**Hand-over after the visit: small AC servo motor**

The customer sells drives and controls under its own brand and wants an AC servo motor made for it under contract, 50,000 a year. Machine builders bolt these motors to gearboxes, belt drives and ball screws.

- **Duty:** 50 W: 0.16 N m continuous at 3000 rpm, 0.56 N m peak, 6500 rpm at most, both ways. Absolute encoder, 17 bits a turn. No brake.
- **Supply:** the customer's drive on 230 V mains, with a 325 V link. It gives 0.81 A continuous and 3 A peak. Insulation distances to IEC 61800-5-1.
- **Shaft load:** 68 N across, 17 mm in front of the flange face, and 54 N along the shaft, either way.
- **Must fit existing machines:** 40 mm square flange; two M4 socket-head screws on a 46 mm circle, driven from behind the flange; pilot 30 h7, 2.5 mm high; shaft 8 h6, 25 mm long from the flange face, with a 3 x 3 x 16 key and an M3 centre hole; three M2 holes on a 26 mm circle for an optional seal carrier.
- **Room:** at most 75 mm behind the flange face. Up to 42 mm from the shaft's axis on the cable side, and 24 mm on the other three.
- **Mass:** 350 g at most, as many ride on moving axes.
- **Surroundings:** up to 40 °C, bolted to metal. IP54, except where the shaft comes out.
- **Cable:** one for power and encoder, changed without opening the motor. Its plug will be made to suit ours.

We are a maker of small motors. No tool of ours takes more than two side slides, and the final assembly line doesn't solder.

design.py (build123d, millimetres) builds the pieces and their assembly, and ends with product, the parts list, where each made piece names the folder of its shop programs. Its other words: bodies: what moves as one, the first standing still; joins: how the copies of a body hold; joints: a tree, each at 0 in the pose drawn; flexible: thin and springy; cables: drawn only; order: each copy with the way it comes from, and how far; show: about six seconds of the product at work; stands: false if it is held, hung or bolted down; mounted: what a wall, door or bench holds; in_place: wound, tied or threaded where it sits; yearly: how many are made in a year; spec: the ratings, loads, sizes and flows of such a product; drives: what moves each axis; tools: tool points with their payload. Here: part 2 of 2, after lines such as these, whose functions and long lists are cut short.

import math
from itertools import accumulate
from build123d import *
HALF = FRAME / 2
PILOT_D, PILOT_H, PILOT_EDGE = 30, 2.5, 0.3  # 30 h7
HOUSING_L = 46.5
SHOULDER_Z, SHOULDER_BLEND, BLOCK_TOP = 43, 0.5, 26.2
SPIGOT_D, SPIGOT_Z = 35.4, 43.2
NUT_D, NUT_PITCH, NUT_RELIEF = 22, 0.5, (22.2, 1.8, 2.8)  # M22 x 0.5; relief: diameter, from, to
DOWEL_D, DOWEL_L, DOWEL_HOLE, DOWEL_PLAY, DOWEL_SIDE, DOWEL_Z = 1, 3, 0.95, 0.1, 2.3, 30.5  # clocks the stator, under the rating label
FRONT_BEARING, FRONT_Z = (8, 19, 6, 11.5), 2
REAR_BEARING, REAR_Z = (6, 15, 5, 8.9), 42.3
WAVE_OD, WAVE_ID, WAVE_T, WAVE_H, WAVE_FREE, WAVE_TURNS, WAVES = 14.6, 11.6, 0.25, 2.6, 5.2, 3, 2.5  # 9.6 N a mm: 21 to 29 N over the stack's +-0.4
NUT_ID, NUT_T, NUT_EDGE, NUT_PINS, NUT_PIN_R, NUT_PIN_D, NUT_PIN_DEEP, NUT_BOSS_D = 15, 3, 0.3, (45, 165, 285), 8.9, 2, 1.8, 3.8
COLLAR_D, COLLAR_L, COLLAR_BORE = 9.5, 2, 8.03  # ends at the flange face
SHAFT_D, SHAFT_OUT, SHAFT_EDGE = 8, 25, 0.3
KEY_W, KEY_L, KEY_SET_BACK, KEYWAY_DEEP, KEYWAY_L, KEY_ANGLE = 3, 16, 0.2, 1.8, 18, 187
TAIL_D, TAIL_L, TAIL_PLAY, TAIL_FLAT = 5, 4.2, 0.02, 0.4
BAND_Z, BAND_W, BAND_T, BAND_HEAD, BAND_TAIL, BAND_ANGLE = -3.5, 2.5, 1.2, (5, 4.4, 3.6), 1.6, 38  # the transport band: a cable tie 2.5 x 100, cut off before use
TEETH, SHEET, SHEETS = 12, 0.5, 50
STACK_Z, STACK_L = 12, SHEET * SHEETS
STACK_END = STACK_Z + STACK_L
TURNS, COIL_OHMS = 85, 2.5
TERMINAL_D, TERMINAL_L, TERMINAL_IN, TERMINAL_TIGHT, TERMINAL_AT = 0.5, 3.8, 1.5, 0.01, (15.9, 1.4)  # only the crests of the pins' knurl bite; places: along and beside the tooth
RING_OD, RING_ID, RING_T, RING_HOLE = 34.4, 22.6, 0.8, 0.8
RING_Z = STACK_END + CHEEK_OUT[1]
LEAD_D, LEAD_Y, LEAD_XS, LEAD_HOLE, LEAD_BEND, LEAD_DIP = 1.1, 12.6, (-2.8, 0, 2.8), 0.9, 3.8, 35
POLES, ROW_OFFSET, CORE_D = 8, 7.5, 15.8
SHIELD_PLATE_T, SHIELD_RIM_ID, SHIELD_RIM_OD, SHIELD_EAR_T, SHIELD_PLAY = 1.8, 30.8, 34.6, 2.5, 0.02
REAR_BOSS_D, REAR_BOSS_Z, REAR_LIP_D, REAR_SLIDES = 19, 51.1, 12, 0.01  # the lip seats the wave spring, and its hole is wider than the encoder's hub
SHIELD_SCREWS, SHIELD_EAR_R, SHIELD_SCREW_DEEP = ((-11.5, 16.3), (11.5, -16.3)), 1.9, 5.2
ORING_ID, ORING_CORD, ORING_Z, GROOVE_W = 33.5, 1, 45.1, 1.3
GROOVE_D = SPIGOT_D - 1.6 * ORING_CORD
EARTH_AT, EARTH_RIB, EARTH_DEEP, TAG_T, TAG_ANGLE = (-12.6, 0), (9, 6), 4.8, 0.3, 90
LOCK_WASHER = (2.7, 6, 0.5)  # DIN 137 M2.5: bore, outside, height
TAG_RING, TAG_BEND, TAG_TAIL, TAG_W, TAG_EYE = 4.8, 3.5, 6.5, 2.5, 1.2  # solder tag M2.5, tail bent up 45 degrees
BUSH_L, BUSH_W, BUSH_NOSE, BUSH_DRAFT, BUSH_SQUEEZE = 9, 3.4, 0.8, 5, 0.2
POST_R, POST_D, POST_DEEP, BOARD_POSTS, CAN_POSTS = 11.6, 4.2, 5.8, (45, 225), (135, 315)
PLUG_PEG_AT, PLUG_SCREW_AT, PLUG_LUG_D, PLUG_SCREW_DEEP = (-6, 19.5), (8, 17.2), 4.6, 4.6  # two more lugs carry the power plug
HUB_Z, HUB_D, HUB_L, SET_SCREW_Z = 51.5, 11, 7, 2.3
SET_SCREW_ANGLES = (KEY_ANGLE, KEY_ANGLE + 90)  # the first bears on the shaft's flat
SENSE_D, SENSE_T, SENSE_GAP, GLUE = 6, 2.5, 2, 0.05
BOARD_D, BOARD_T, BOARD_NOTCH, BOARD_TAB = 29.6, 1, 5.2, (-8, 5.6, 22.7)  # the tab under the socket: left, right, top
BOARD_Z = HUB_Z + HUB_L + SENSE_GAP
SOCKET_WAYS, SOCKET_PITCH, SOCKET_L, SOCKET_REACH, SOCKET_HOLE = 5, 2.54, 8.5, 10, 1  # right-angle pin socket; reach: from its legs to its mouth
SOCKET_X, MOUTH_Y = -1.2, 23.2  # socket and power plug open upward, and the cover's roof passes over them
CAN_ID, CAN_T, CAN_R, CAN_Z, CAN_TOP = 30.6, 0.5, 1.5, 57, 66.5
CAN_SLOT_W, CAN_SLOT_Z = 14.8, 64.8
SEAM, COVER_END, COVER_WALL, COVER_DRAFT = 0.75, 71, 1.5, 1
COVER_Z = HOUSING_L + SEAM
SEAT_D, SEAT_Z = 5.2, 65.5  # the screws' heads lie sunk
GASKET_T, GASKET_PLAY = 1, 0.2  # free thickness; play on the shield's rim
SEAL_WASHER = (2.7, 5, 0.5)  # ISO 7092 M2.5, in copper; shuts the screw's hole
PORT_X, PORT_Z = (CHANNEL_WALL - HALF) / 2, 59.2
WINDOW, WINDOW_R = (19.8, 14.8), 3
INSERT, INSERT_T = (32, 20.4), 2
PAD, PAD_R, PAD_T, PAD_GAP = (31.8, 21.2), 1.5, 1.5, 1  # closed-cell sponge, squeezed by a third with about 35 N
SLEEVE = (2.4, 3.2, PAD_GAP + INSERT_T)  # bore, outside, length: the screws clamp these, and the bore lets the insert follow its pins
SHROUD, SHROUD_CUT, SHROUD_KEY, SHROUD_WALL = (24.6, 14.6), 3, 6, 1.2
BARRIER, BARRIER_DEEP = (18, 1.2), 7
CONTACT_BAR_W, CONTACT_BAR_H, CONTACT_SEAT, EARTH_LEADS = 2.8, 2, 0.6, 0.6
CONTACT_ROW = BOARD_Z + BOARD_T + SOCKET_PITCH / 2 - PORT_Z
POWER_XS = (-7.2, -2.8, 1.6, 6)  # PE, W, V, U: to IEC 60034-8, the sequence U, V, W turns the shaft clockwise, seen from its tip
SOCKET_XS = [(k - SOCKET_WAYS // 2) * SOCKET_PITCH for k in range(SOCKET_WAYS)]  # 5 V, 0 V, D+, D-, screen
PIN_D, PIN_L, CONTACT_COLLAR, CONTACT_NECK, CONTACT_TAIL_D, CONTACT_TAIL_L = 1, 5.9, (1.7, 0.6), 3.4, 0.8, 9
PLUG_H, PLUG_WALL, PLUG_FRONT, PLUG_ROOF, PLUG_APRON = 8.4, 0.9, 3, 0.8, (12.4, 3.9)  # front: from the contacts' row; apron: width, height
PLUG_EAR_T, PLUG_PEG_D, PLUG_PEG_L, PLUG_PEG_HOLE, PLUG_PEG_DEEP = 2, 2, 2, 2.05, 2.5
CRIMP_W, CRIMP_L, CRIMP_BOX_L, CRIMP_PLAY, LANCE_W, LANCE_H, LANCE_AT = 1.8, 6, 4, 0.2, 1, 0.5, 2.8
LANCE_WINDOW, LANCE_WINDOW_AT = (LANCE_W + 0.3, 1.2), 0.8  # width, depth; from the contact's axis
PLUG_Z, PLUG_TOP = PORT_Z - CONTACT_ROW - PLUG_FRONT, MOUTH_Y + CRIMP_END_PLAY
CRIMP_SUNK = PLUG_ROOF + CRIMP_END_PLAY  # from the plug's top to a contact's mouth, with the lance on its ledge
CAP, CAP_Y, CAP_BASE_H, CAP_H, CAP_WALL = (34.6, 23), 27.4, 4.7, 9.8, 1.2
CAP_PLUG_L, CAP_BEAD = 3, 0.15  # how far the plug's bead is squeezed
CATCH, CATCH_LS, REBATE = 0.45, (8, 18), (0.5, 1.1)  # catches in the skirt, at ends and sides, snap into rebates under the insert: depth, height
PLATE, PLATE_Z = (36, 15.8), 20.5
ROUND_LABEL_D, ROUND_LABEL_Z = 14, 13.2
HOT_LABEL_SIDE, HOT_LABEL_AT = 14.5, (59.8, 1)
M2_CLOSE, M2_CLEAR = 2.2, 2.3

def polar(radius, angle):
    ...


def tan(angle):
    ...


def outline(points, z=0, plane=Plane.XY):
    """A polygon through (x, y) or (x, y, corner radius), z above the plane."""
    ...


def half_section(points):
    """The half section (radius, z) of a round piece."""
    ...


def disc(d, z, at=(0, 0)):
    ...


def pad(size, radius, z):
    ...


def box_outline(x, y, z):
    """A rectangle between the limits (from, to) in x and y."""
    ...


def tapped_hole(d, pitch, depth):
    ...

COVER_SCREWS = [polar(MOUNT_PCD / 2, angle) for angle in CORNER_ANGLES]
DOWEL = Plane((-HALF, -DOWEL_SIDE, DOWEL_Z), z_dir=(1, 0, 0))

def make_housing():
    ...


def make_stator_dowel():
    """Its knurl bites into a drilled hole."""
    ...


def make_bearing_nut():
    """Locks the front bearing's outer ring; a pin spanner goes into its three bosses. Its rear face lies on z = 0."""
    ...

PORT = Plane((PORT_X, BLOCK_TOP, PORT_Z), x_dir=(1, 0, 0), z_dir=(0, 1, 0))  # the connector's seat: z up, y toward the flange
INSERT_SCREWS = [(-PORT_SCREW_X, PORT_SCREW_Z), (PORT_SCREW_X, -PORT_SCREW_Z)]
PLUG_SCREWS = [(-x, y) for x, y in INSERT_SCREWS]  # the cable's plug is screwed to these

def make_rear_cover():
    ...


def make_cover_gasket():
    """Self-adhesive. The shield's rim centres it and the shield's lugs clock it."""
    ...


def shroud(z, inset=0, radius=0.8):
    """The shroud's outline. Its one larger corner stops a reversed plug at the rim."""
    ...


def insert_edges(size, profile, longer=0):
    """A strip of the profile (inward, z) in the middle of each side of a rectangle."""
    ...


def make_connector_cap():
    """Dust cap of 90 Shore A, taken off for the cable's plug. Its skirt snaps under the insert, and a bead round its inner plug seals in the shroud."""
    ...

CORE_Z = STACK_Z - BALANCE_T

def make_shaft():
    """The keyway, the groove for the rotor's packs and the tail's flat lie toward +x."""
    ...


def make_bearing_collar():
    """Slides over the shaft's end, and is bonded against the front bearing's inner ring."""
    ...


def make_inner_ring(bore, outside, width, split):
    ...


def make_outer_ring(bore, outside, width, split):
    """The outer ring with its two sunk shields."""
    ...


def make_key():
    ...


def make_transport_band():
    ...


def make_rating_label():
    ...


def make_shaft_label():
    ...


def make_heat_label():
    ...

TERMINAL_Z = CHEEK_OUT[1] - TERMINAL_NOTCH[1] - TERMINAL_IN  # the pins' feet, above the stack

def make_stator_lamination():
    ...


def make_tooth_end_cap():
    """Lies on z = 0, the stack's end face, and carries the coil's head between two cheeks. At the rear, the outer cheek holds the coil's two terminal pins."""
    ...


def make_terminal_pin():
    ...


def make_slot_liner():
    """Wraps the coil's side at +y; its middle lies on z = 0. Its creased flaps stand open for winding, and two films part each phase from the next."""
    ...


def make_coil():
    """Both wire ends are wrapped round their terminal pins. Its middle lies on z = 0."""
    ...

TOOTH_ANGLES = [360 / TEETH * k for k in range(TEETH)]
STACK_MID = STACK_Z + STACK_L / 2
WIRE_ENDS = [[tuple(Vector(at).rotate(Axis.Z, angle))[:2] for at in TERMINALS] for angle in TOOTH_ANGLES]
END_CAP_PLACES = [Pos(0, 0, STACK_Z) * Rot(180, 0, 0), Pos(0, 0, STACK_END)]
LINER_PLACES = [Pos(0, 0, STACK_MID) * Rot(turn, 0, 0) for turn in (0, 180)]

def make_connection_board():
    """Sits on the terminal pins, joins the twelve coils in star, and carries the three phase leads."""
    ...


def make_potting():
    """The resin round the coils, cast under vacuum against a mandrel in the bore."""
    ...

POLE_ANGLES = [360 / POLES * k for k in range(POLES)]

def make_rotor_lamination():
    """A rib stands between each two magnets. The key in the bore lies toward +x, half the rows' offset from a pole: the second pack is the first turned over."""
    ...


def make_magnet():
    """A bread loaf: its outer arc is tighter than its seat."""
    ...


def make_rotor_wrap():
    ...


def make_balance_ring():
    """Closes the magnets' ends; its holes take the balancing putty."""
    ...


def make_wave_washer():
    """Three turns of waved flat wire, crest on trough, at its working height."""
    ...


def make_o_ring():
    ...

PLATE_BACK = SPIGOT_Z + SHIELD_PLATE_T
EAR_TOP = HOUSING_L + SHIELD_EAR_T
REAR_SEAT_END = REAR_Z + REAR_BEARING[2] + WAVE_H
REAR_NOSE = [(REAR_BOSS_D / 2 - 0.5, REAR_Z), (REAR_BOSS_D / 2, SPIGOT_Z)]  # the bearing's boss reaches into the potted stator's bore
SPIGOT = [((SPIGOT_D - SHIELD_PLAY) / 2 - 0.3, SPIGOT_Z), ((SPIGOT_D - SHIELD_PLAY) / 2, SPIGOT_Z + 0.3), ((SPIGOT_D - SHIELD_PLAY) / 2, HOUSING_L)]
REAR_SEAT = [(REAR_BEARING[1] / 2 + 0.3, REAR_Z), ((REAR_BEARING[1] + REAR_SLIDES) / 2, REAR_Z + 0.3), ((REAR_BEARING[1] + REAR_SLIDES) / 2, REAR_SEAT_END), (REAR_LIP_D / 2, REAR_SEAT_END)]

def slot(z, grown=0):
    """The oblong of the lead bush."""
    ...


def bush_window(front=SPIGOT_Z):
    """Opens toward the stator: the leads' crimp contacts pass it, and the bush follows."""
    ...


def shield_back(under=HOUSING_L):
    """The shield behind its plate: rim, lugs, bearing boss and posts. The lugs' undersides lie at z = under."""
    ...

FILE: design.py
def make_rear_shield():
    with BuildPart() as shield:
        add(shield_back())
        revolve(half_section([(0, REAR_Z), *REAR_NOSE, (0, SPIGOT_Z)]), Axis.Z)
        revolve(half_section([(SHIELD_RIM_ID / 2 + 1, SPIGOT_Z), *SPIGOT, (SHIELD_RIM_ID / 2 + 1, HOUSING_L)]), Axis.Z)
        groove = [(GROOVE_D / 2, ORING_Z - GROOVE_W / 2), (HALF, ORING_Z - GROOVE_W / 2), (HALF, ORING_Z + GROOVE_W / 2), (GROOVE_D / 2, ORING_Z + GROOVE_W / 2)]
        revolve(half_section(groove), Axis.Z, mode=Mode.SUBTRACT)
        revolve(half_section([(0, REAR_Z), *REAR_SEAT, (REAR_LIP_D / 2, REAR_BOSS_Z), (0, REAR_BOSS_Z)]), Axis.Z, mode=Mode.SUBTRACT)
        add(bush_window(), mode=Mode.SUBTRACT)
        for at in SHIELD_SCREWS:
            extrude(disc(M2_CLOSE, HOUSING_L, at), amount=SHIELD_EAR_T, mode=Mode.SUBTRACT)
        with Locations((*PLUG_SCREW_AT, PLUG_Z)):
            add(tapped_hole(2, 0.4, PLUG_SCREW_DEEP), mode=Mode.SUBTRACT)
        extrude(disc(PLUG_PEG_HOLE, PLUG_Z, PLUG_PEG_AT), amount=-PLUG_PEG_DEEP, mode=Mode.SUBTRACT)
        with Locations((*EARTH_AT, EAR_TOP)):
            add(tapped_hole(2.5, 0.45, EARTH_DEEP), mode=Mode.SUBTRACT)
        for angles, top in ((BOARD_POSTS, BOARD_Z), (CAN_POSTS, CAN_TOP)):
            with Locations([(*polar(POST_R, angle), top) for angle in angles]):
                add(tapped_hole(2, 0.4, POST_DEEP), mode=Mode.SUBTRACT)
    return shield.part


def bush_body():
    with BuildPart() as body:
        loft([slot(z, (PLATE_BACK - z) * tan(BUSH_DRAFT) + BUSH_SQUEEZE) for z in (RING_Z + RING_T, PLATE_BACK)] + [slot(PLATE_BACK + BUSH_NOSE, -2 * BUSH_SQUEEZE)], ruled=True)
    return body.part


def make_lead_bush():
    """Stands on the connection board round the phase leads, is cast in with them, and enters the shield's window nose first."""
    with BuildPart() as bush:
        add(bush_body())
        for x in LEAD_XS:
            extrude(disc(LEAD_D, RING_Z, (x, LEAD_Y)), amount=PLATE_BACK + BUSH_NOSE - RING_Z, mode=Mode.SUBTRACT)
    return bush.part


def in_plug(x, y, z=PLUG_Z):
    """A place in the motor's axes, in those of the power plug: the connector's, from the plug's top."""
    return x - PORT_X, PORT_Z - z, y - PLUG_TOP


CAVITY_W = CRIMP_W + CRIMP_PLAY
PLUG_X = (POWER_XS[0] - CAVITY_W / 2 - PLUG_WALL, POWER_XS[-1] + CAVITY_W / 2 + PLUG_WALL)
PLUG_Y = (CONTACT_ROW - CAVITY_W / 2 - PLUG_WALL, CONTACT_ROW + PLUG_FRONT)


def plug_cavities():
    """The contacts' cavities, open below."""
    with BuildPart() as cavities:
        for x in POWER_XS:
            with BuildSketch(Plane.XY.offset(-PLUG_H)):
                with Locations((x, CONTACT_ROW)):
                    Rectangle(CAVITY_W + 0.1, CAVITY_W + 0.1)
            extrude(amount=PLUG_H - PLUG_ROOF, taper=0.5)
    return cavities.part


def make_power_plug():
    """Holds the crimp contacts of the earth lead and the three phase leads under the connector's pins; its top lies on z = 0.
    A peg and a screw key it to the shield, and its apron parts the leads from the encoder board."""
    screw, peg = (Plane(in_plug(*at), x_dir=(1, 0, 0), z_dir=(0, 1, 0)) for at in (PLUG_SCREW_AT, PLUG_PEG_AT))
    with BuildPart() as plug:
        extrude(box_outline(PLUG_X, PLUG_Y, -PLUG_H), amount=PLUG_H, taper=0.5)
        extrude(box_outline((PLUG_X[1] - PLUG_APRON[0], PLUG_X[1]), (PLUG_Y[0], PLUG_Y[0] + PLUG_WALL - 0.05), -PLUG_H), amount=-PLUG_APRON[1], taper=0.5)
        ear = screw.origin.Z + PLUG_H
        extrude(box_outline((PLUG_X[1] - PLUG_WALL / 2, screw.origin.X + ear), (PLUG_Y[1] - PLUG_EAR_T, PLUG_Y[1]), -PLUG_H), amount=2 * ear, taper=0.5)
        extrude(screw * disc(M2_CLOSE, 0), amount=-PLUG_EAR_T, mode=Mode.SUBTRACT)
        loft([peg * disc(d, z) for d, z in ((PLUG_PEG_D, -0.2), (PLUG_PEG_D - 0.05, PLUG_PEG_L - 0.4), (PLUG_PEG_D - 0.6, PLUG_PEG_L))], ruled=True)
        add(plug_cavities(), mode=Mode.SUBTRACT)
        for x in POWER_XS:
            loft([disc(CONTACT_TAIL_D + grown, z, (x, CONTACT_ROW)) for z, grown in ((0, 1), (-0.5, 0.3), (-PLUG_ROOF, 0.25))], ruled=True, mode=Mode.SUBTRACT)  # the funnel
            with BuildSketch():  # the lance's window, through which a needle frees it
                with Locations((x, CONTACT_ROW + LANCE_WINDOW_AT)):
                    Rectangle(*LANCE_WINDOW, align=(Align.CENTER, Align.MIN))
            extrude(amount=-CRIMP_SUNK - LANCE_AT, taper=0.5, mode=Mode.SUBTRACT)
    return plug.part


def make_crimp_contact():
    """Its mouth lies on z = 0, and its lance toward +y."""
    with BuildPart() as contact:
        Box(CRIMP_W, CRIMP_W, CRIMP_BOX_L, align=(Align.CENTER, Align.CENTER, Align.MAX))
        extrude(disc(CRIMP_W - 0.2, -CRIMP_BOX_L), amount=CRIMP_BOX_L - CRIMP_L)
        extrude(outline([(CRIMP_W / 2, -1), (CRIMP_W / 2 + LANCE_H, -LANCE_AT), (CRIMP_W / 2, -LANCE_AT)], 0, Plane.YZ), amount=LANCE_W / 2, both=True)
        loft([disc(CONTACT_TAIL_D + grown, z) for z, grown in ((0, 0.5), (-0.4, 0), (0.2 - CRIMP_BOX_L, 0))], ruled=True, mode=Mode.SUBTRACT)
    return contact.part


HUB_BORE = [(TAIL_D / 2 + 0.3, 0), (TAIL_D / 2, 0.3), (TAIL_D / 2, HUB_L - SENSE_T), ((SENSE_D + GLUE) / 2, HUB_L - SENSE_T), ((SENSE_D + GLUE) / 2, HUB_L - 0.3), ((SENSE_D + GLUE) / 2 + 0.3, HUB_L)]


def make_encoder_hub():
    """Its set screws lie toward +y and +x."""
    outer = HUB_D / 2
    with BuildPart() as hub:
        revolve(half_section([*HUB_BORE, (outer - 0.3, HUB_L), (outer, HUB_L - 0.3), (outer, 0.2), (outer - 0.2, 0)]), Axis.Z)
        for way in ((0, 1, 0), (1, 0, 0)):
            with BuildSketch(Plane((0, 0, SET_SCREW_Z), z_dir=way)):
                Circle(3 / 2)  # M3
            extrude(amount=HUB_D, mode=Mode.SUBTRACT)
    return hub.part


def make_sense_magnet():
    with BuildPart() as magnet:
        extrude(disc(SENSE_D, 0), amount=SENSE_T)
        chamfer(magnet.edges().filter_by(GeomType.CIRCLE), 0.15)
    return magnet.part


SOCKET_LEGS = [(SOCKET_X + x, MOUTH_Y - SOCKET_REACH) for x in SOCKET_XS]


def board_sketch():
    """The encoder board's outline; the can's posts pass through its two notches, and its tab carries the socket up to the connector."""
    left, right, top = BOARD_TAB
    with BuildSketch() as board:
        Circle(BOARD_D / 2)
        add(outline([(left, 0), (right, 0), (right, top, 1), (left, top, 1)]))
        fillet(board.vertices().sort_by_distance((right, BOARD_D / 2, 0))[0], 1)
        for angle in CAN_POSTS:
            with Locations(polar(POST_R + BOARD_NOTCH / 2, angle)):
                SlotCenterToCenter(BOARD_NOTCH, BOARD_NOTCH, rotation=angle, mode=Mode.SUBTRACT)
    return board.sketch


def make_encoder_board():
    with BuildPart() as board:
        extrude(board_sketch(), amount=BOARD_T)
        for angle in BOARD_POSTS:
            extrude(disc(M2_CLOSE, 0, polar(POST_R, angle)), amount=BOARD_T, mode=Mode.SUBTRACT)
        for at in SOCKET_LEGS:
            extrude(disc(SOCKET_HOLE, 0, at), amount=BOARD_T, mode=Mode.SUBTRACT)
    return board.part


def make_encoder_socket():
    """Lies on the board's face, z = 0, with its mouth at y = 0; the connector's five signal pins enter it."""
    axis, leg = SOCKET_PITCH / 2, 0.15
    bent = [(-SOCKET_L, axis - leg), (leg - SOCKET_REACH, axis - leg), (leg - SOCKET_REACH, -2.5), (-leg - SOCKET_REACH, -2.5), (-leg - SOCKET_REACH, axis + leg, 2 * leg), (-SOCKET_L, axis + leg)]
    with BuildPart() as socket:
        Box(SOCKET_WAYS * SOCKET_PITCH, SOCKET_L, SOCKET_PITCH, align=(Align.CENTER, Align.MAX, Align.MIN))
        for x in SOCKET_XS:
            extrude(outline(bent, x, Plane.YZ), amount=2 * leg, both=True)
            loft([Plane.XZ * disc(CONTACT_TAIL_D + grown, deep, (x, axis)) for deep, grown in ((0, 1), (0.7, 0), (6, 0))], ruled=True, mode=Mode.SUBTRACT)
    return socket.part


def can_section(grown, rim):
    """Half section of the room in the can, or with grown of its outside. The inside of its bottom lies on z = 0."""
    return half_section([(0, grown), (CAN_ID / 2 + grown, grown, CAN_R + grown), (CAN_ID / 2 + grown, rim), (0, rim)])


CAN_SLOT = [(SOCKET_X + side * CAN_SLOT_W / 2, z - CAN_TOP, radius) for side, z, radius in ((-1, CAN_Z - 0.3, 0.3), (1, CAN_Z - 0.3, 0.3), (1, CAN_SLOT_Z, 1), (-1, CAN_SLOT_Z, 1))]


def make_encoder_can():
    """Screens the sensor from outside fields. Its slot is open to the rim, and slides over the board's tab and socket."""
    rim = CAN_Z - CAN_TOP
    with BuildPart() as can:
        revolve(can_section(CAN_T, rim), Axis.Z)
        revolve(can_section(0, rim), Axis.Z, mode=Mode.SUBTRACT)
        for angle in CAN_POSTS:
            extrude(disc(M2_CLEAR, -1, polar(POST_R, angle)), amount=2, mode=Mode.SUBTRACT)
        extrude(outline(CAN_SLOT, 0, Plane.XZ), amount=-CAN_ID, mode=Mode.SUBTRACT)
    return can.part


SHROUD_TOP = CAP_Y + CAP_H - CAP_WALL - BLOCK_TOP - PAD_GAP
SIGNAL_XS = [SOCKET_X + x - PORT_X for x in SOCKET_XS]
CONTACTS = [(x, CONTACT_ROW, CONTACT_SEAT + EARTH_LEADS * (x == POWER_XS[0])) for x in POWER_XS] + [(x, -CONTACT_ROW, CONTACT_SEAT) for x in SIGNAL_XS]
SLEEVES = [(*at, -PAD_GAP) for at in INSERT_SCREWS + PLUG_SCREWS]


def insert_rebates():
    deep, high = REBATE
    return insert_edges(INSERT, [(-1, 0), (deep + 0.05, 0), (deep, high), (-1, high)], 0.5)


def make_connector_insert():
    """Moulded round the contacts and the screws' sleeves; its underside lies on z = 0. A wall on each side parts power from signals."""
    with BuildPart() as insert:
        extrude(pad(INSERT, 1.5, 0), amount=INSERT_T, taper=1)
        chamfer(insert.faces().sort_by(Axis.Z)[-1].edges(), 0.3)
        add(insert_rebates(), mode=Mode.SUBTRACT)
        walls = extrude(shroud(INSERT_T, radius=1.2), amount=SHROUD_TOP - INSERT_T, taper=0.5)
        fillet([e for e in insert.edges().filter_by_position(Axis.Z, INSERT_T - 0.01, INSERT_T + 0.01) if walls.distance_to(e @ 0.5) < 0.01], 0.4)
        extrude(shroud(SHROUD_TOP, SHROUD_WALL), amount=INSERT_T - SHROUD_TOP, taper=0.5, mode=Mode.SUBTRACT)
        extrude(pad((SHROUD[0] - SHROUD_WALL, 1), 0.2, INSERT_T), amount=SHROUD_TOP - INSERT_T - CAP_PLUG_L - 0.5, taper=0.5)
        extrude(pad(BARRIER, 0.4, 0), amount=-BARRIER_DEEP, taper=1)
        with BuildSketch():
            for xs, y in ((POWER_XS, CONTACT_ROW), (SIGNAL_XS, -CONTACT_ROW)):
                SlotCenterPoint(((xs[0] + xs[-1]) / 2, y), (xs[0], y), CONTACT_BAR_W)
        extrude(amount=-CONTACT_BAR_H, taper=2)
        extrude(disc(CONTACT_BAR_W, INSERT_T, CONTACTS[0][:2]), amount=EARTH_LEADS, taper=2)
        with Locations(CONTACTS):
            add(make_contact(), mode=Mode.SUBTRACT)
        with Locations(SLEEVES):
            Hole(SLEEVE[1] / 2, SLEEVE[2])
    return insert.part


def contact_profile():
    """Half section of a contact; the collar's underside lies on z = 0. The pin takes the cable's plug, and the tail enters a socket in the motor."""
    pin, tail, (collar, thick) = PIN_D / 2, CONTACT_TAIL_D / 2, CONTACT_COLLAR
    return [(0, -CONTACT_TAIL_L), (tail - 0.2, -CONTACT_TAIL_L), (tail, 0.5 - CONTACT_TAIL_L), (tail, -CONTACT_NECK - 0.3), (pin, -CONTACT_NECK), (pin, 0), (collar / 2, 0), (collar / 2, thick),
            (pin, thick), (pin, PIN_L - 0.4), (pin - 0.2, PIN_L), (0, PIN_L)]


def make_contact():
    with BuildPart() as contact:
        revolve(half_section(contact_profile()), Axis.Z)
    return contact.part


def make_connector_gasket():
    """Its holes grip the insert's sleeves."""
    with BuildPart() as gasket:
        extrude(pad(PAD, PAD_R, 0), amount=PAD_T)
        extrude(pad(WINDOW, WINDOW_R, 0), amount=PAD_T, mode=Mode.SUBTRACT)
        with Locations(INSERT_SCREWS + PLUG_SCREWS):
            Hole(SLEEVE[1] / 2)
    return gasket.part


def make_earth_tag():
    with BuildPart() as tag:
        extrude(disc(TAG_RING, 0), amount=TAG_T)
        Box(TAG_BEND, TAG_W, TAG_T, align=(Align.MIN, Align.CENTER, Align.MIN))
        with Locations(Location((TAG_BEND, 0, TAG_T / 2), (90, 0, 0))):
            Cylinder(TAG_T / 2, TAG_W)
        with Locations(Location((TAG_BEND, 0, TAG_T / 2), (0, -45, 0))):
            Box(TAG_TAIL - TAG_W / 2, TAG_W, TAG_T, align=(Align.MIN, Align.CENTER, Align.CENTER))
            with Locations((TAG_TAIL - TAG_W / 2, 0, 0)):
                Cylinder(TAG_W / 2, TAG_T)
                Cylinder(TAG_EYE / 2, 3 * TAG_T, mode=Mode.SUBTRACT)
        extrude(disc(2.7, 0), amount=TAG_T, mode=Mode.SUBTRACT)
    return tag.part


def make_washer(bore, outside, thick):
    with BuildPart() as washer:
        extrude(disc(outside, 0), amount=thick)
        extrude(disc(bore, 0), amount=thick, mode=Mode.SUBTRACT)
    return washer.part


def shank(d, length):
    return [(d / 2, 0), (d / 2, 0.12 * d - length), (0.38 * d, -length), (0, -length)]


def make_cap_screw(d, length):
    """ISO 4762."""
    head, key = {2: (3.8, 1.5), 2.5: (4.5, 2)}[d]
    with BuildPart() as screw:
        revolve(half_section([(0, d), (head / 2 - 0.1 * d, d), (head / 2, 0.9 * d), (head / 2, 0), *shank(d, length)]), Axis.Z)
        with BuildSketch(Plane.XY.offset(d)):
            RegularPolygon(key / 2, 6, major_radius=False)
        extrude(amount=-0.55 * d, mode=Mode.SUBTRACT)
    return screw.part


def make_pan_screw(d, length):
    """ISO 7045."""
    high = {2: 1.6, 2.5: 2.1}[d]
    with BuildPart() as screw:
        revolve(half_section([(0, high), (d, high, 0.55 * high), (d, 0), *shank(d, length)]), Axis.Z)
        with BuildSketch(Plane.XY.offset(high)):
            Rectangle(1.1 * d, 0.25 * d)
            Rectangle(0.25 * d, 1.1 * d)
        extrude(amount=-0.6 * high, mode=Mode.SUBTRACT)
    return screw.part


def make_set_screw():
    """ISO 4026 M3 x 3."""
    with BuildPart() as screw:
        revolve(half_section([(0, 0), *shank(3, 3)]), Axis.Z)
        with BuildSketch():
            RegularPolygon(1.5 / 2, 6, major_radius=False)
        extrude(amount=-1.2, mode=Mode.SUBTRACT)
    return screw.part


MOTOR = Pos(0, 0, HALF) * Plane.YZ.location  # the motor lies on its side, shaft toward -x
ROTOR = MOTOR * Rot(0, 0, KEY_ANGLE)
INSERT_PLACE = MOTOR * PORT.location * Pos(0, 0, PAD_GAP)
TAG_PLACE = Pos(*EARTH_AT, EAR_TOP) * Rot(0, 0, TAG_ANGLE)
PLUG_PLACE = MOTOR * PORT.location * Pos(0, 0, PLUG_TOP - BLOCK_TOP)
SIDE = Plane((-HALF, 0, 0), x_dir=(0, 0, 1), z_dir=(-1, 0, 0)).location  # the label side
ROWS = [(STACK_Z, ROW_OFFSET / 2), (STACK_MID, -ROW_OFFSET / 2)]
PACK_PLACES = [Pos(0, 0, STACK_Z), Pos(0, 0, STACK_END) * Rot(180, 0, 0)]


def at(z, xy=(0, 0), turn=0):
    return MOTOR * Pos(*xy, z) * Rot(0, 0, turn)


if __name__ == "__main__":
    stator_lamination, end_cap, liner, coil = make_stator_lamination(), make_tooth_end_cap(), make_slot_liner(), make_coil()
    rotor_lamination, magnet, balance_ring, contact = make_rotor_lamination(), make_magnet(), make_balance_ring(), make_contact()
    shield_screw, cover_screw, set_screw = make_cap_screw(2, 6), make_cap_screw(2.5, 25), make_set_screw()
    encoder_screw, insert_screw, seal_washer = make_pan_screw(2, 5), make_pan_screw(2, 6), make_washer(*SEAL_WASHER)
    terminal_pin, crimp_contact, sleeve = make_terminal_pin(), make_crimp_contact(), make_washer(*SLEEVE)
    assembly = Compound(children=[
        MOTOR * make_housing(),  # Housing-1
        MOTOR * DOWEL.location * make_stator_dowel(),  # Stator dowel-1
        *[at(STACK_Z + k * SHEET, turn=angle) * stator_lamination for angle in TOOTH_ANGLES for k in range(SHEETS)],  # Stator lamination
        *[at(0, turn=angle) * place * end_cap for angle in TOOTH_ANGLES for place in END_CAP_PLACES],  # Tooth end cap
        *[at(0, turn=angle) * place * liner for angle in TOOTH_ANGLES for place in LINER_PLACES],  # Slot liner
        *[at(STACK_MID, turn=angle) * coil for angle in TOOTH_ANGLES],  # Coil
        *[at(STACK_END + TERMINAL_Z, end) * terminal_pin for ends in WIRE_ENDS for end in ends],  # Terminal pin
        at(RING_Z) * make_connection_board(),  # Connection board-1
        MOTOR * make_potting(),  # Potting-1
        at(FRONT_Z) * make_outer_ring(*FRONT_BEARING),  # Front bearing outer ring-1
        at(FRONT_Z) * make_inner_ring(*FRONT_BEARING),  # Front bearing inner ring-1
        at(FRONT_Z) * make_bearing_nut(),  # Bearing nut-1
        ROTOR * make_shaft(),  # Shaft-1
        *[ROTOR * Pos(0, 0, z) * balance_ring for z in (CORE_Z, STACK_END)],  # Balance ring
        *[ROTOR * place * Pos(0, 0, k * SHEET) * rotor_lamination for place in PACK_PLACES for k in range(SHEETS // 2)],  # Rotor lamination
        *[ROTOR * Pos(0, 0, z) * Rot(0, 0, turn + angle) * magnet for z, turn in ROWS for angle in POLE_ANGLES],  # Magnet
        at(STACK_Z) * make_rotor_wrap(),  # Rotor wrap-1
        at(FRONT_Z - COLLAR_L) * make_bearing_collar(),  # Bearing collar-1
        ROTOR * Pos(SHAFT_D / 2 - KEYWAY_DEEP, 0, KEY_SET_BACK + KEY_L / 2 - SHAFT_OUT) * Rot(0, 90, 0) * make_key(),  # Key-1
        at(BAND_Z, turn=BAND_ANGLE) * make_transport_band(),  # Transport band-1
        at(REAR_Z) * make_outer_ring(*REAR_BEARING),  # Rear bearing outer ring-1
        at(REAR_Z) * make_inner_ring(*REAR_BEARING),  # Rear bearing inner ring-1
        at(REAR_SEAT_END - WAVE_H) * make_wave_washer(),  # Wave washer-1
        MOTOR * make_rear_shield(),  # Rear shield-1
        at(ORING_Z) * make_o_ring(),  # Shield O-ring-1
        MOTOR * make_lead_bush(),  # Lead bush-1
        *[at(EAR_TOP, xy) * shield_screw for xy in SHIELD_SCREWS],  # Shield screw
        MOTOR * TAG_PLACE * make_earth_tag(),  # Earth tag-1
        at(EAR_TOP + TAG_T, EARTH_AT) * make_washer(*LOCK_WASHER),  # Earth washer-1
        at(EAR_TOP + TAG_T + LOCK_WASHER[2], EARTH_AT) * make_pan_screw(2.5, 4),  # Earth screw-1
        PLUG_PLACE * make_power_plug(),  # Power plug-1
        *[PLUG_PLACE * Pos(x, CONTACT_ROW, -CRIMP_SUNK) * crimp_contact for x in POWER_XS],  # Crimp contact
        at(PLUG_Z + PLUG_EAR_T, PLUG_SCREW_AT) * make_pan_screw(2, 5),  # Plug screw-1
        ROTOR * Pos(0, 0, HUB_Z) * make_encoder_hub(),  # Encoder hub-1
        at(HUB_Z + HUB_L - SENSE_T) * make_sense_magnet(),  # Encoder magnet-1
        *[at(HUB_Z + SET_SCREW_Z, turn=angle) * Pos(seat + 3, 0, 0) * Rot(0, 90, 0) * set_screw for angle, seat in zip(SET_SCREW_ANGLES, (TAIL_D / 2 - TAIL_FLAT, (TAIL_D - TAIL_PLAY) / 2))],  # Set screw
        at(BOARD_Z) * make_encoder_board(),  # Encoder board-1
        at(BOARD_Z + BOARD_T, (SOCKET_X, MOUTH_Y)) * make_encoder_socket(),  # Encoder socket-1
        at(CAN_TOP) * make_encoder_can(),  # Encoder can-1
        *[at(z, polar(POST_R, angle)) * encoder_screw for angles, z in ((BOARD_POSTS, BOARD_Z + BOARD_T), (CAN_POSTS, CAN_TOP + CAN_T)) for angle in angles],  # Encoder screw
        at(HOUSING_L + (SEAM - GASKET_T) / 2) * make_cover_gasket(),  # Cover gasket-1
        MOTOR * make_rear_cover(),  # Rear cover-1
        *[at(SEAT_Z, xy) * seal_washer for xy in COVER_SCREWS],  # Seal washer
        *[at(SEAT_Z + SEAL_WASHER[2], xy) * cover_screw for xy in COVER_SCREWS],  # Cover screw
        INSERT_PLACE * Pos(0, 0, -(PAD_GAP + PAD_T) / 2) * make_connector_gasket(),  # Connector gasket-1
        INSERT_PLACE * make_connector_insert(),  # Connector insert-1
        *[INSERT_PLACE * Pos(*place) * contact for place in CONTACTS],  # Contact
        *[INSERT_PLACE * Pos(*place) * sleeve for place in SLEEVES],  # Insert sleeve
        *[INSERT_PLACE * Pos(*xy, INSERT_T) * insert_screw for xy in INSERT_SCREWS],  # Insert screw
        MOTOR * PORT.location * Pos(0, 0, CAP_Y - BLOCK_TOP) * make_connector_cap(),  # Connector cap-1
        at(PLATE_Z) * SIDE * make_rating_label(),  # Rating label-1
        at(ROUND_LABEL_Z, (0, HALF)) * Rot(-90, 0, 0) * make_shaft_label(),  # Shaft label-1
        at(COVER_Z) * SIDE * Rot(0, COVER_DRAFT, 0) * Pos(HOT_LABEL_AT[0] - COVER_Z, HOT_LABEL_AT[1], 0) * make_heat_label(),  # Heat label-1
    ])


def copies(name, count, first=1):
    return [f"{name}-{k}" for k in range(first, first + count)]


def put(names, way, travel):
    return {"put": [names] if isinstance(names, str) else names, "from": list(way), "travel": travel}

def way_of(angle):
    return [0, *polar(1, angle)]


def tooth_copies(k):
    return copies("Stator lamination", SHEETS, k * SHEETS + 1), *(copies(name, 2, 2 * k + 1) for name in ("Tooth end cap", "Slot liner", "Terminal pin")), f"Coil-{k + 1}"


def bonded(sheets):
    """The strip is coated with bonding varnish, and each pack is pressed and baked."""
    return [[a, b, "glue"] for a, b in zip(sheets, sheets[1:])]


def stacked(sheets, way):
    return [{"put": sheets[:1]}, *[put(name, way, 2) for name in sheets[1:]]]


def tooth_joins(k):
    sheets, caps, liners, pins, coil = tooth_copies(k)
    return (bonded(sheets) + [[coil, name, "tie"] for name in caps + liners]
            + [[pin, other, how] for pin in pins for other, how in ((caps[1], "press"), (coil, "solder"), ("Connection board-1", "solder"))]
            + [[coil, "Potting-1", "glue"], [sheets[0], "Potting-1", "glue"]])


def tooth_steps(k):
    sheets, caps, liners, pins, coil = tooth_copies(k)
    return {"group": f"tooth {k + 1}", "steps": [
        *stacked(sheets, REAR), put(caps[0], FRONT, 4), put(caps[1], REAR, 4), put(pins, REAR, 4),
        put(liners[0], way_of(TOOTH_ANGLES[k] + 90), 5), put(liners[1], way_of(TOOTH_ANGLES[k] - 90), 5), {"put": [coil], "in_place": "wound"}]}


def point(place, way):
    """A cable's point and direction, from the motor's axes."""
    return ["stator", [round(v, 3) for v in (MOTOR * Pos(*place)).position], [round(v, 3) for v in Vector(way[2], way[0], way[1]).normalized()]]


def crimp(k):
    """Where lead k enters its contact in the power plug."""
    return PORT_X + POWER_XS[k], PLUG_TOP - CRIMP_SUNK - CRIMP_L, PORT_Z - CONTACT_ROW


def phase_lead(k):
    """From the board through the bush, down in a bow and up into the plug. The bow is the slack that lets the plug go onto its peg, and is too short to reach the encoder's hub."""
    start, (end, top, row), nose = LEAD_XS[k - 1], crimp(k), PLATE_BACK + BUSH_NOSE
    rise, run = LEAD_BEND - polar(LEAD_BEND, LEAD_DIP)[0], polar(LEAD_BEND, LEAD_DIP)[1]  # of each of the two arcs that lead down
    hollow = row - LEAD_BEND
    centre = LEAD_Y - 2 * rise - (hollow - nose - 2 * run) * tan(LEAD_DIP) + LEAD_BEND
    bow = [(LEAD_Y, nose, 0), (LEAD_Y - rise, nose + run, -LEAD_DIP),
           *((centre - polar(LEAD_BEND, angle)[0], hollow + polar(LEAD_BEND, angle)[1], angle) for angle in (-LEAD_DIP, 0, 30, 60, 90)), (top, row, 90)]
    along = [0, *accumulate(math.dist(a[:2], b[:2]) for a, b in zip(bow, bow[1:]))]
    points = [point((start, LEAD_Y, RING_Z + RING_T), (0, 0, 1))]
    for (y, z, angle), length in zip(bow, along):
        share = length / along[-1]  # it moves over to its contact along the whole bow
        x, sideways = start + (end - start) * share**2 * (3 - 2 * share), (end - start) * 6 * share * (1 - share) / along[-1]
        points.append(point((x, y, z), (sideways, *polar(1, angle)[::-1])))
    return points


FRONT, REAR, UP = (-1, 0, 0), (1, 0, 0), (0, 0, 1)
ROTOR_SHEETS, MAGNETS, CRIMPS = copies("Rotor lamination", SHEETS), copies("Magnet", 2 * POLES), copies("Crimp contact", len(POWER_XS))
PACKS = [ROTOR_SHEETS[:SHEETS // 2], ROTOR_SHEETS[SHEETS // 2:]]
MOULDED_IN = copies("Contact", len(CONTACTS)) + copies("Insert sleeve", len(SLEEVES))
TAG_EYE_AT = tuple((TAG_PLACE * Pos(TAG_BEND, 0, TAG_T / 2) * Rot(0, -45, 0) * Pos(TAG_TAIL - TAG_W / 2, 0, 0)).position)
PAINT = "#4a4e54 paint"

product = {
    "name": "AC servo motor, 50 W, 40 mm flange",
    "yearly": 50000,
    "pieces": {
        "Housing": {"folder": "housing", "material": "aluminium A380", "finish": PAINT,  # the flange's face, the pilot and the bores are masked and stay bright
                    "threads": [{"male": False, "d": NUT_D, "pitch": NUT_PITCH, "from": [0, 0, -PILOT_H], "to": [0, 0, NUT_RELIEF[1]]}]},
        "Stator dowel": {"bought": f"knurled pin {DOWEL_D} x {DOWEL_L}, stainless", "material": "stainless steel 303", "finish": "stainless steel", "grams": 0.018},
        "Stator lamination": {"folder": "stator_lamination", "material": "electrical steel M400-50A", "finish": "steel"},
        "Tooth end cap": {"folder": "tooth_end_cap", "material": "PPS-GF40", "finish": "black plastic"},
        "Slot liner": {"folder": "slot_liner", "material": "PET", "finish": "white plastic"},  # oriented polyester film, class B
        "Coil": {"bought": f"enamelled copper winding wire 0.224 mm, grade 2, 180 C: {TURNS} turns, {COIL_OHMS} ohm, 0.81 A", "material": "copper", "finish": "copper", "grams": 2.0},
        "Terminal pin": {"bought": f"bobbin terminal pin {TERMINAL_D} x {TERMINAL_L}, knurled, tinned, 3 A", "material": "phosphor bronze", "finish": "tinned", "grams": 0.007},
        "Connection board": {"folder": "connection_board", "material": "FR4", "finish": "green"},
        "Potting": {"bought": "epoxy potting resin, two-part, heat conducting, for vacuum casting, 155 C", "material": "epoxy", "finish": "#d8d2c0 plastic", "grams": 7},
        "Front bearing outer ring": {"bought": "BEARING 698", "finish": "bright steel"},
        "Front bearing inner ring": {"bought": "BEARING 698", "finish": "bright steel"},
        "Bearing nut": {"folder": "bearing_nut", "material": "aluminium A380", "finish": "#2c2e33 paint",
                        "threads": [{"male": True, "d": NUT_D, "pitch": NUT_PITCH, "from": [0, 0, -NUT_T], "to": [0, 0, 0]}]},
        "Shaft": {"folder": "shaft", "material": "steel C45", "finish": "bright steel"},
        "Balance ring": {"folder": "balance_ring", "material": "brass C260", "finish": "brass"},
        "Rotor lamination": {"folder": "rotor_lamination", "material": "electrical steel M400-50A", "finish": "steel"},
        "Magnet": {"bought": "arc magnet NdFeB N45SH 5.6 x 1.9 x 12.5, nickel plated, 150 C", "material": "neodymium", "finish": "nickel", "grams": 0.81},
        "Rotor wrap": {"bought": "aramid roving in epoxy, 0.15 mm", "material": "aramid cord", "finish": "#c8a840 plastic", "grams": 0.34},
        "Bearing collar": {"folder": "bearing_collar", "material": "stainless steel 303", "finish": "bright steel"},
        "Key": {"bought": "square-ended parallel key DIN6885 B 3 x 3 x 16, steel C45", "material": "steel C45", "finish": "steel", "grams": 1.13},
        "Transport band": {"bought": "cable tie 2.5 x 100, nylon, 80 N", "material": "pa66", "finish": "natural white nylon", "grams": 0.2, "flexible": True},
        "Rear bearing outer ring": {"bought": "BEARING 696", "finish": "bright steel"},
        "Rear bearing inner ring": {"bought": "BEARING 696", "finish": "bright steel"},
        "Wave washer": {"bought": f"crest-to-crest wave spring for a 15 mm bore, {WAVE_TURNS} turns of 1.5 x {WAVE_T}, {WAVE_FREE} high when free, 25 N at {WAVE_H}",
                        "material": "spring steel", "finish": "blackened steel", "grams": 0.37, "flexible": True},
        "Rear shield": {"folder": "rear_shield", "material": "aluminium A380", "finish": "aluminium"},
        "Shield O-ring": {"bought": f"ORING {ORING_ID}x{ORING_CORD}", "material": "rubber FKM"},
        "Lead bush": {"folder": "lead_bush", "material": "silicone", "finish": "#a84a32 rubber"},
        "Shield screw": {"bought": "ISO4762 M2x6"},
        "Earth tag": {"bought": "solder tag M2.5, tail bent up 45 deg", "material": "brass, tinned", "finish": "tinned", "grams": 0.076},
        "Earth washer": {"bought": "DIN137 M2.5"},
        "Earth screw": {"bought": "ISO7045 M2.5x4"},
        "Power plug": {"folder": "power_plug", "material": "PBT-GF30 V0", "finish": "#e8e0c8 plastic"},
        "Crimp contact": {"bought": "crimp socket contact with locking lance, for a 0.8 mm pin and 24 AWG, gilded, 5 A", "material": "phosphor bronze", "finish": "gold", "grams": 0.06},
        "Plug screw": {"bought": "ISO7045 M2x5"},
        "Encoder hub": {"folder": "encoder_hub", "material": "stainless steel 303", "finish": "stainless steel"},
        "Encoder magnet": {"bought": "disc magnet NdFeB N35SH 6 x 2.5, magnetised across", "material": "neodymium", "finish": "nickel", "grams": 0.53},
        "Set screw": {"bought": "ISO4026 M3x3"},
        "Encoder board": {"folder": "encoder_board", "material": "FR4", "finish": "green"},
        "Encoder socket": {"bought": "pin socket, female 1x5, 2.54 mm pitch, right angle, gilded contacts, 3 A, 125 C", "material": "PA9T", "finish": "black plastic", "grams": 0.45},
        "Encoder can": {"folder": "encoder_can", "material": "steel DC01", "finish": "zinc steel"},
        "Encoder screw": {"bought": "ISO7045 M2x5"},
        "Cover gasket": {"folder": "cover_gasket", "material": "rubber NBR", "finish": "black rubber"},
        "Rear cover": {"folder": "rear_cover", "material": "aluminium A380", "finish": PAINT},
        "Seal washer": {"bought": "soft copper sealing washer M2.5, 2.7 x 5 x 0.5", "material": "copper", "finish": "copper", "grams": 0.06},
        "Cover screw": {"bought": "ISO4762 M2.5x25"},
        "Connector gasket": {"folder": "connector_gasket", "material": "foam", "finish": "black rubber"},  # closed-cell silicone sponge
        "Connector insert": {"folder": "connector_insert", "material": "PBT-GF30 V0", "finish": "black plastic"},
        "Contact": {"folder": "contact", "material": "brass C260", "finish": "gold"},
        "Insert sleeve": {"bought": "compression limiter for M2, 2.4 x 3.2 x 3, knurled, to mould in", "material": "brass", "finish": "brass", "grams": 0.09},
        "Insert screw": {"bought": "ISO7045 M2x6"},
        "Connector cap": {"folder": "connector_cap", "material": "TPE", "finish": "#525254 plastic"},
        "Rating label": {"folder": "rating_label", "material": "PET", "finish": "#d2d2d6 plastic"},
        "Shaft label": {"folder": "shaft_label", "material": "PET", "finish": "#dcdce0 plastic"},
        "Heat label": {"folder": "heat_label", "material": "PET", "finish": "#d6cc1e plastic"},
    },
    "bodies": {
        "stator": ["Housing-1"],
        "rotor": ["Shaft-1", *ROTOR_SHEETS, *MAGNETS, *copies("Balance ring", 2), "Rotor wrap-1", "Front bearing inner ring-1", "Rear bearing inner ring-1", "Bearing collar-1",
                  "Key-1", "Transport band-1", "Encoder hub-1", "Encoder magnet-1", *copies("Set screw", 2)],
    },
    "joins": [
        *[join for k in range(TEETH) for join in tooth_joins(k)],
        [f"Stator lamination-{SHEETS // 2 + 1}", "Housing-1", "press"],
        ["Stator dowel-1", "Housing-1", "press"],
        *[["Potting-1", name, "glue"] for name in ("Housing-1", "Connection board-1")], ["Lead bush-1", "Rear shield-1", "press"],
        *bonded(PACKS[0]), *bonded(PACKS[1]), *[[name, "Shaft-1", "glue"] for name in ROTOR_SHEETS],  # keyed, and fixed with retaining compound
        *[[name, ROTOR_SHEETS[k // POLES * SHEETS // 2 + SHEETS // 4], "glue"] for k, name in enumerate(MAGNETS)],
        *[["Rotor wrap-1", name, "glue"] for name in MAGNETS],
        ["Balance ring-1", "Shaft-1", "glue"], ["Balance ring-2", "Shaft-1", "glue"],
        ["Front bearing inner ring-1", "Shaft-1", "press"], ["Rear bearing inner ring-1", "Shaft-1", "press"],
        ["Bearing collar-1", "Shaft-1", "glue"],  # retaining compound
        ["Key-1", "Shaft-1", "press"], ["Transport band-1", "Shaft-1", "tie"], ["Encoder magnet-1", "Encoder hub-1", "glue"],
        *[[name, "Power plug-1", "snap"] for name in CRIMPS], ["Encoder socket-1", "Encoder board-1", "solder"], ["Cover gasket-1", "Housing-1", "glue"],
        *[["Connector insert-1", name, "overmould"] for name in MOULDED_IN],
        ["Connector cap-1", "Connector insert-1", "snap"],
        ["Rating label-1", "Housing-1", "glue"], ["Shaft label-1", "Housing-1", "glue"], ["Heat label-1", "Rear cover-1", "glue"],
    ],
    "joints": [{"name": "shaft", "type": "hinge", "on": "stator", "moves": "rotor", "at": [0, 0, HALF], "axis": [1, 0, 0]}],
    # 0.247 N m an ampere at the gap with the magnets at 90 C. With the losses, 0.16 N m takes 0.72 A, and 0.56 N m 2.3 A without saturation. All twelve coils and sixteen magnets drive; the first of each is named
    "drives": [{"joint": "shaft", "by": ["Coil-1", "Magnet-1"], "rated": 0.16, "peak": 0.56, "speed": 6500 * 6, "brake": False}],
    "tools": [{"on": "Shaft-1", "at": [KEY_L / 2 - SHAFT_OUT, 0, HALF], "payload_kg": 6.9}],
    # Supply: the servo drive, in a cabinet of its own, plugs into the connector.
    # - Power: three phases from the drive's 325 V link, about 65 V and 0.81 A rated, 3 A peak. Contact-2 to Contact-4 (W, V, U; 5 A each), the power plug, three leads of 24 AWG,
    #   the connection board, the terminal pins, four coils a phase, the star point.
    # - Earth: Contact-1, which mates first, the power plug, and a lead of 24 AWG to the tag under the earth screw.
    # - Encoder: 5 V, 60 mA from the drive on Contact-5 and Contact-6, the RS-485 pair on Contact-7 and Contact-8, and the screen on Contact-9, which a pad
    #   under the board's screw bonds to the frame. These five go straight into the socket on the encoder board.
    # - Stop: the drive's safe-torque-off input cuts the phases. The fuses and the winding's overload protection are the drive's; the motor has no brake, fan or switch.
    # All four leads are fixed at both ends before the cover closes. The connector goes in last, and comes out first.
    "cables": [
        {"d": LEAD_D, "finish": "#58a828 plastic", "through": [point(TAG_EYE_AT, (0.1, 1, 0.5)), point(crimp(0), (0, 1, 0))]},
        *[{"d": LEAD_D, "finish": f"{colour} plastic", "through": phase_lead(k)} for k, colour in enumerate(("black", "white", "red"), 1)],
    ],
    "order": [
        *[tooth_steps(k) for k in range(TEETH)],
        {"group": "stator", "steps": [{"put": ["@tooth 1"]}, *[put(f"@tooth {k}", REAR, 35) for k in range(2, TEETH + 1)],  # dovetail into dovetail, round a mandrel in the bore
                                      put("Connection board-1", REAR, 5)]},
        {"group": "pack 1", "steps": stacked(PACKS[0], REAR)}, {"group": "pack 2", "steps": stacked(PACKS[1], FRONT)},
        {"group": "rotor", "steps": [
            {"put": ["Shaft-1"]}, put("Balance ring-1", REAR, 47), put("@pack 1", REAR, 47), put("@pack 2", REAR, 35),
            *[put(name, way_of(KEY_ANGLE + ROWS[k // POLES][1] + POLE_ANGLES[k % POLES]), 5) for k, name in enumerate(MAGNETS)],
            put("Balance ring-2", REAR, 22), {"put": ["Rotor wrap-1"], "in_place": "wound"}, put(["Rear bearing inner ring-1", "Rear bearing outer ring-1"], REAR, 15)]},
        {"group": "shield", "steps": [{"put": ["Rear shield-1"]}, put("Shield O-ring-1", FRONT, 5), put("Wave washer-1", FRONT, 10)]},
        {"group": "hub", "steps": [{"put": ["Encoder hub-1"]}, put("Encoder magnet-1", REAR, 5)]},
        {"group": "plug", "steps": [{"put": ["Power plug-1"]}, put(CRIMPS, (0, 0, -1), 12)]},  # onto the leads that stand out of the shield
        {"group": "board", "steps": [{"put": ["Encoder board-1"]}, put("Encoder socket-1", REAR, 5)]},
        {"group": "connector", "steps": [{"put": MOULDED_IN}, put("Connector insert-1", UP, 16), put("Connector gasket-1", (0, 0, -1), 12)]},  # it is moulded round them
        {"put": ["Housing-1"]},
        put("Stator dowel-1", (0, -1, 0), 5),
        put("@stator", REAR, 40),  # into the housing at 200 C
        put("Lead bush-1", REAR, 20),  # its leads come ready in it, and are soldered to the board
        {"put": ["Potting-1"], "in_place": "poured"},
        put(["Front bearing outer ring-1", "Front bearing inner ring-1"], FRONT, 12),
        put("Bearing nut-1", FRONT, 6),  # with thread locker, as on all screws but the earth screw
        put("@rotor", REAR, 75),  # guided against the magnets' pull, with the front bearing's inner ring supported
        put("Bearing collar-1", FRONT, 30),
        put("@shield", REAR, 15),
        put(copies("Shield screw", 2), REAR, 25), put("Cover gasket-1", REAR, 25),
        put("@hub", REAR, 18),
        *[put(name, way_of(angle), 20) for name, angle in zip(copies("Set screw", 2), SET_SCREW_ANGLES)],
        put("@plug", REAR, 18), put("Plug screw-1", REAR, 20),
        put("Earth tag-1", REAR, 20), put("Earth washer-1", REAR, 20), put("Earth screw-1", REAR, 20),
        put("@board", REAR, 10), put(copies("Encoder screw", 2), REAR, 12),
        put("Encoder can-1", REAR, 15), put(copies("Encoder screw", 2, 3), REAR, 8),
        put("Rear cover-1", REAR, 27), put(copies("Seal washer", 2), REAR, 8), put(copies("Cover screw", 2), REAR, 32),
        put("@connector", UP, 12), put(copies("Insert screw", 2), UP, 15),
        put("Key-1", way_of(KEY_ANGLE), 5), {"put": ["Transport band-1"], "in_place": "tied"}, put("Connector cap-1", UP, 12),
        put(["Rating label-1", "Heat label-1"], (0, -1, 0), 5), put("Shaft label-1", UP, 5),
    ],
    "show": [{"move": {"shaft": 90}, "seconds": 0.7}, {"move": {"shaft": 180}, "seconds": 0.7}, {"move": {"shaft": 1260}, "seconds": 2.4, "steady": True}, {"move": {"shaft": 0}, "seconds": 2.2}],
    "stands": False,
    "mounted": ["Housing-1"],
    "spec": {
        "grams": 330, "size": [96, 41, 57], "watts": 50, "ip": 54,
        "volts": 230,  # the drive's mains, for which the winding is insulated; the motor sees the drive's pulses
        "mates": [["Housing-1", "PCD 46"], ["Shaft-1", "M3"]],
        "loads": [{"joint": "shaft", "newton_metres": 0.56}, {"on": "Shaft-1", "newtons": 68, "way": [0, 0, -1], "at": [KEY_L / 2 - SHAFT_OUT, 0, HALF]},
                  {"on": "Shaft-1", "newtons": 54, "way": [1, 0, 0], "at": [-SHAFT_OUT, 0, HALF]}],
    },
}
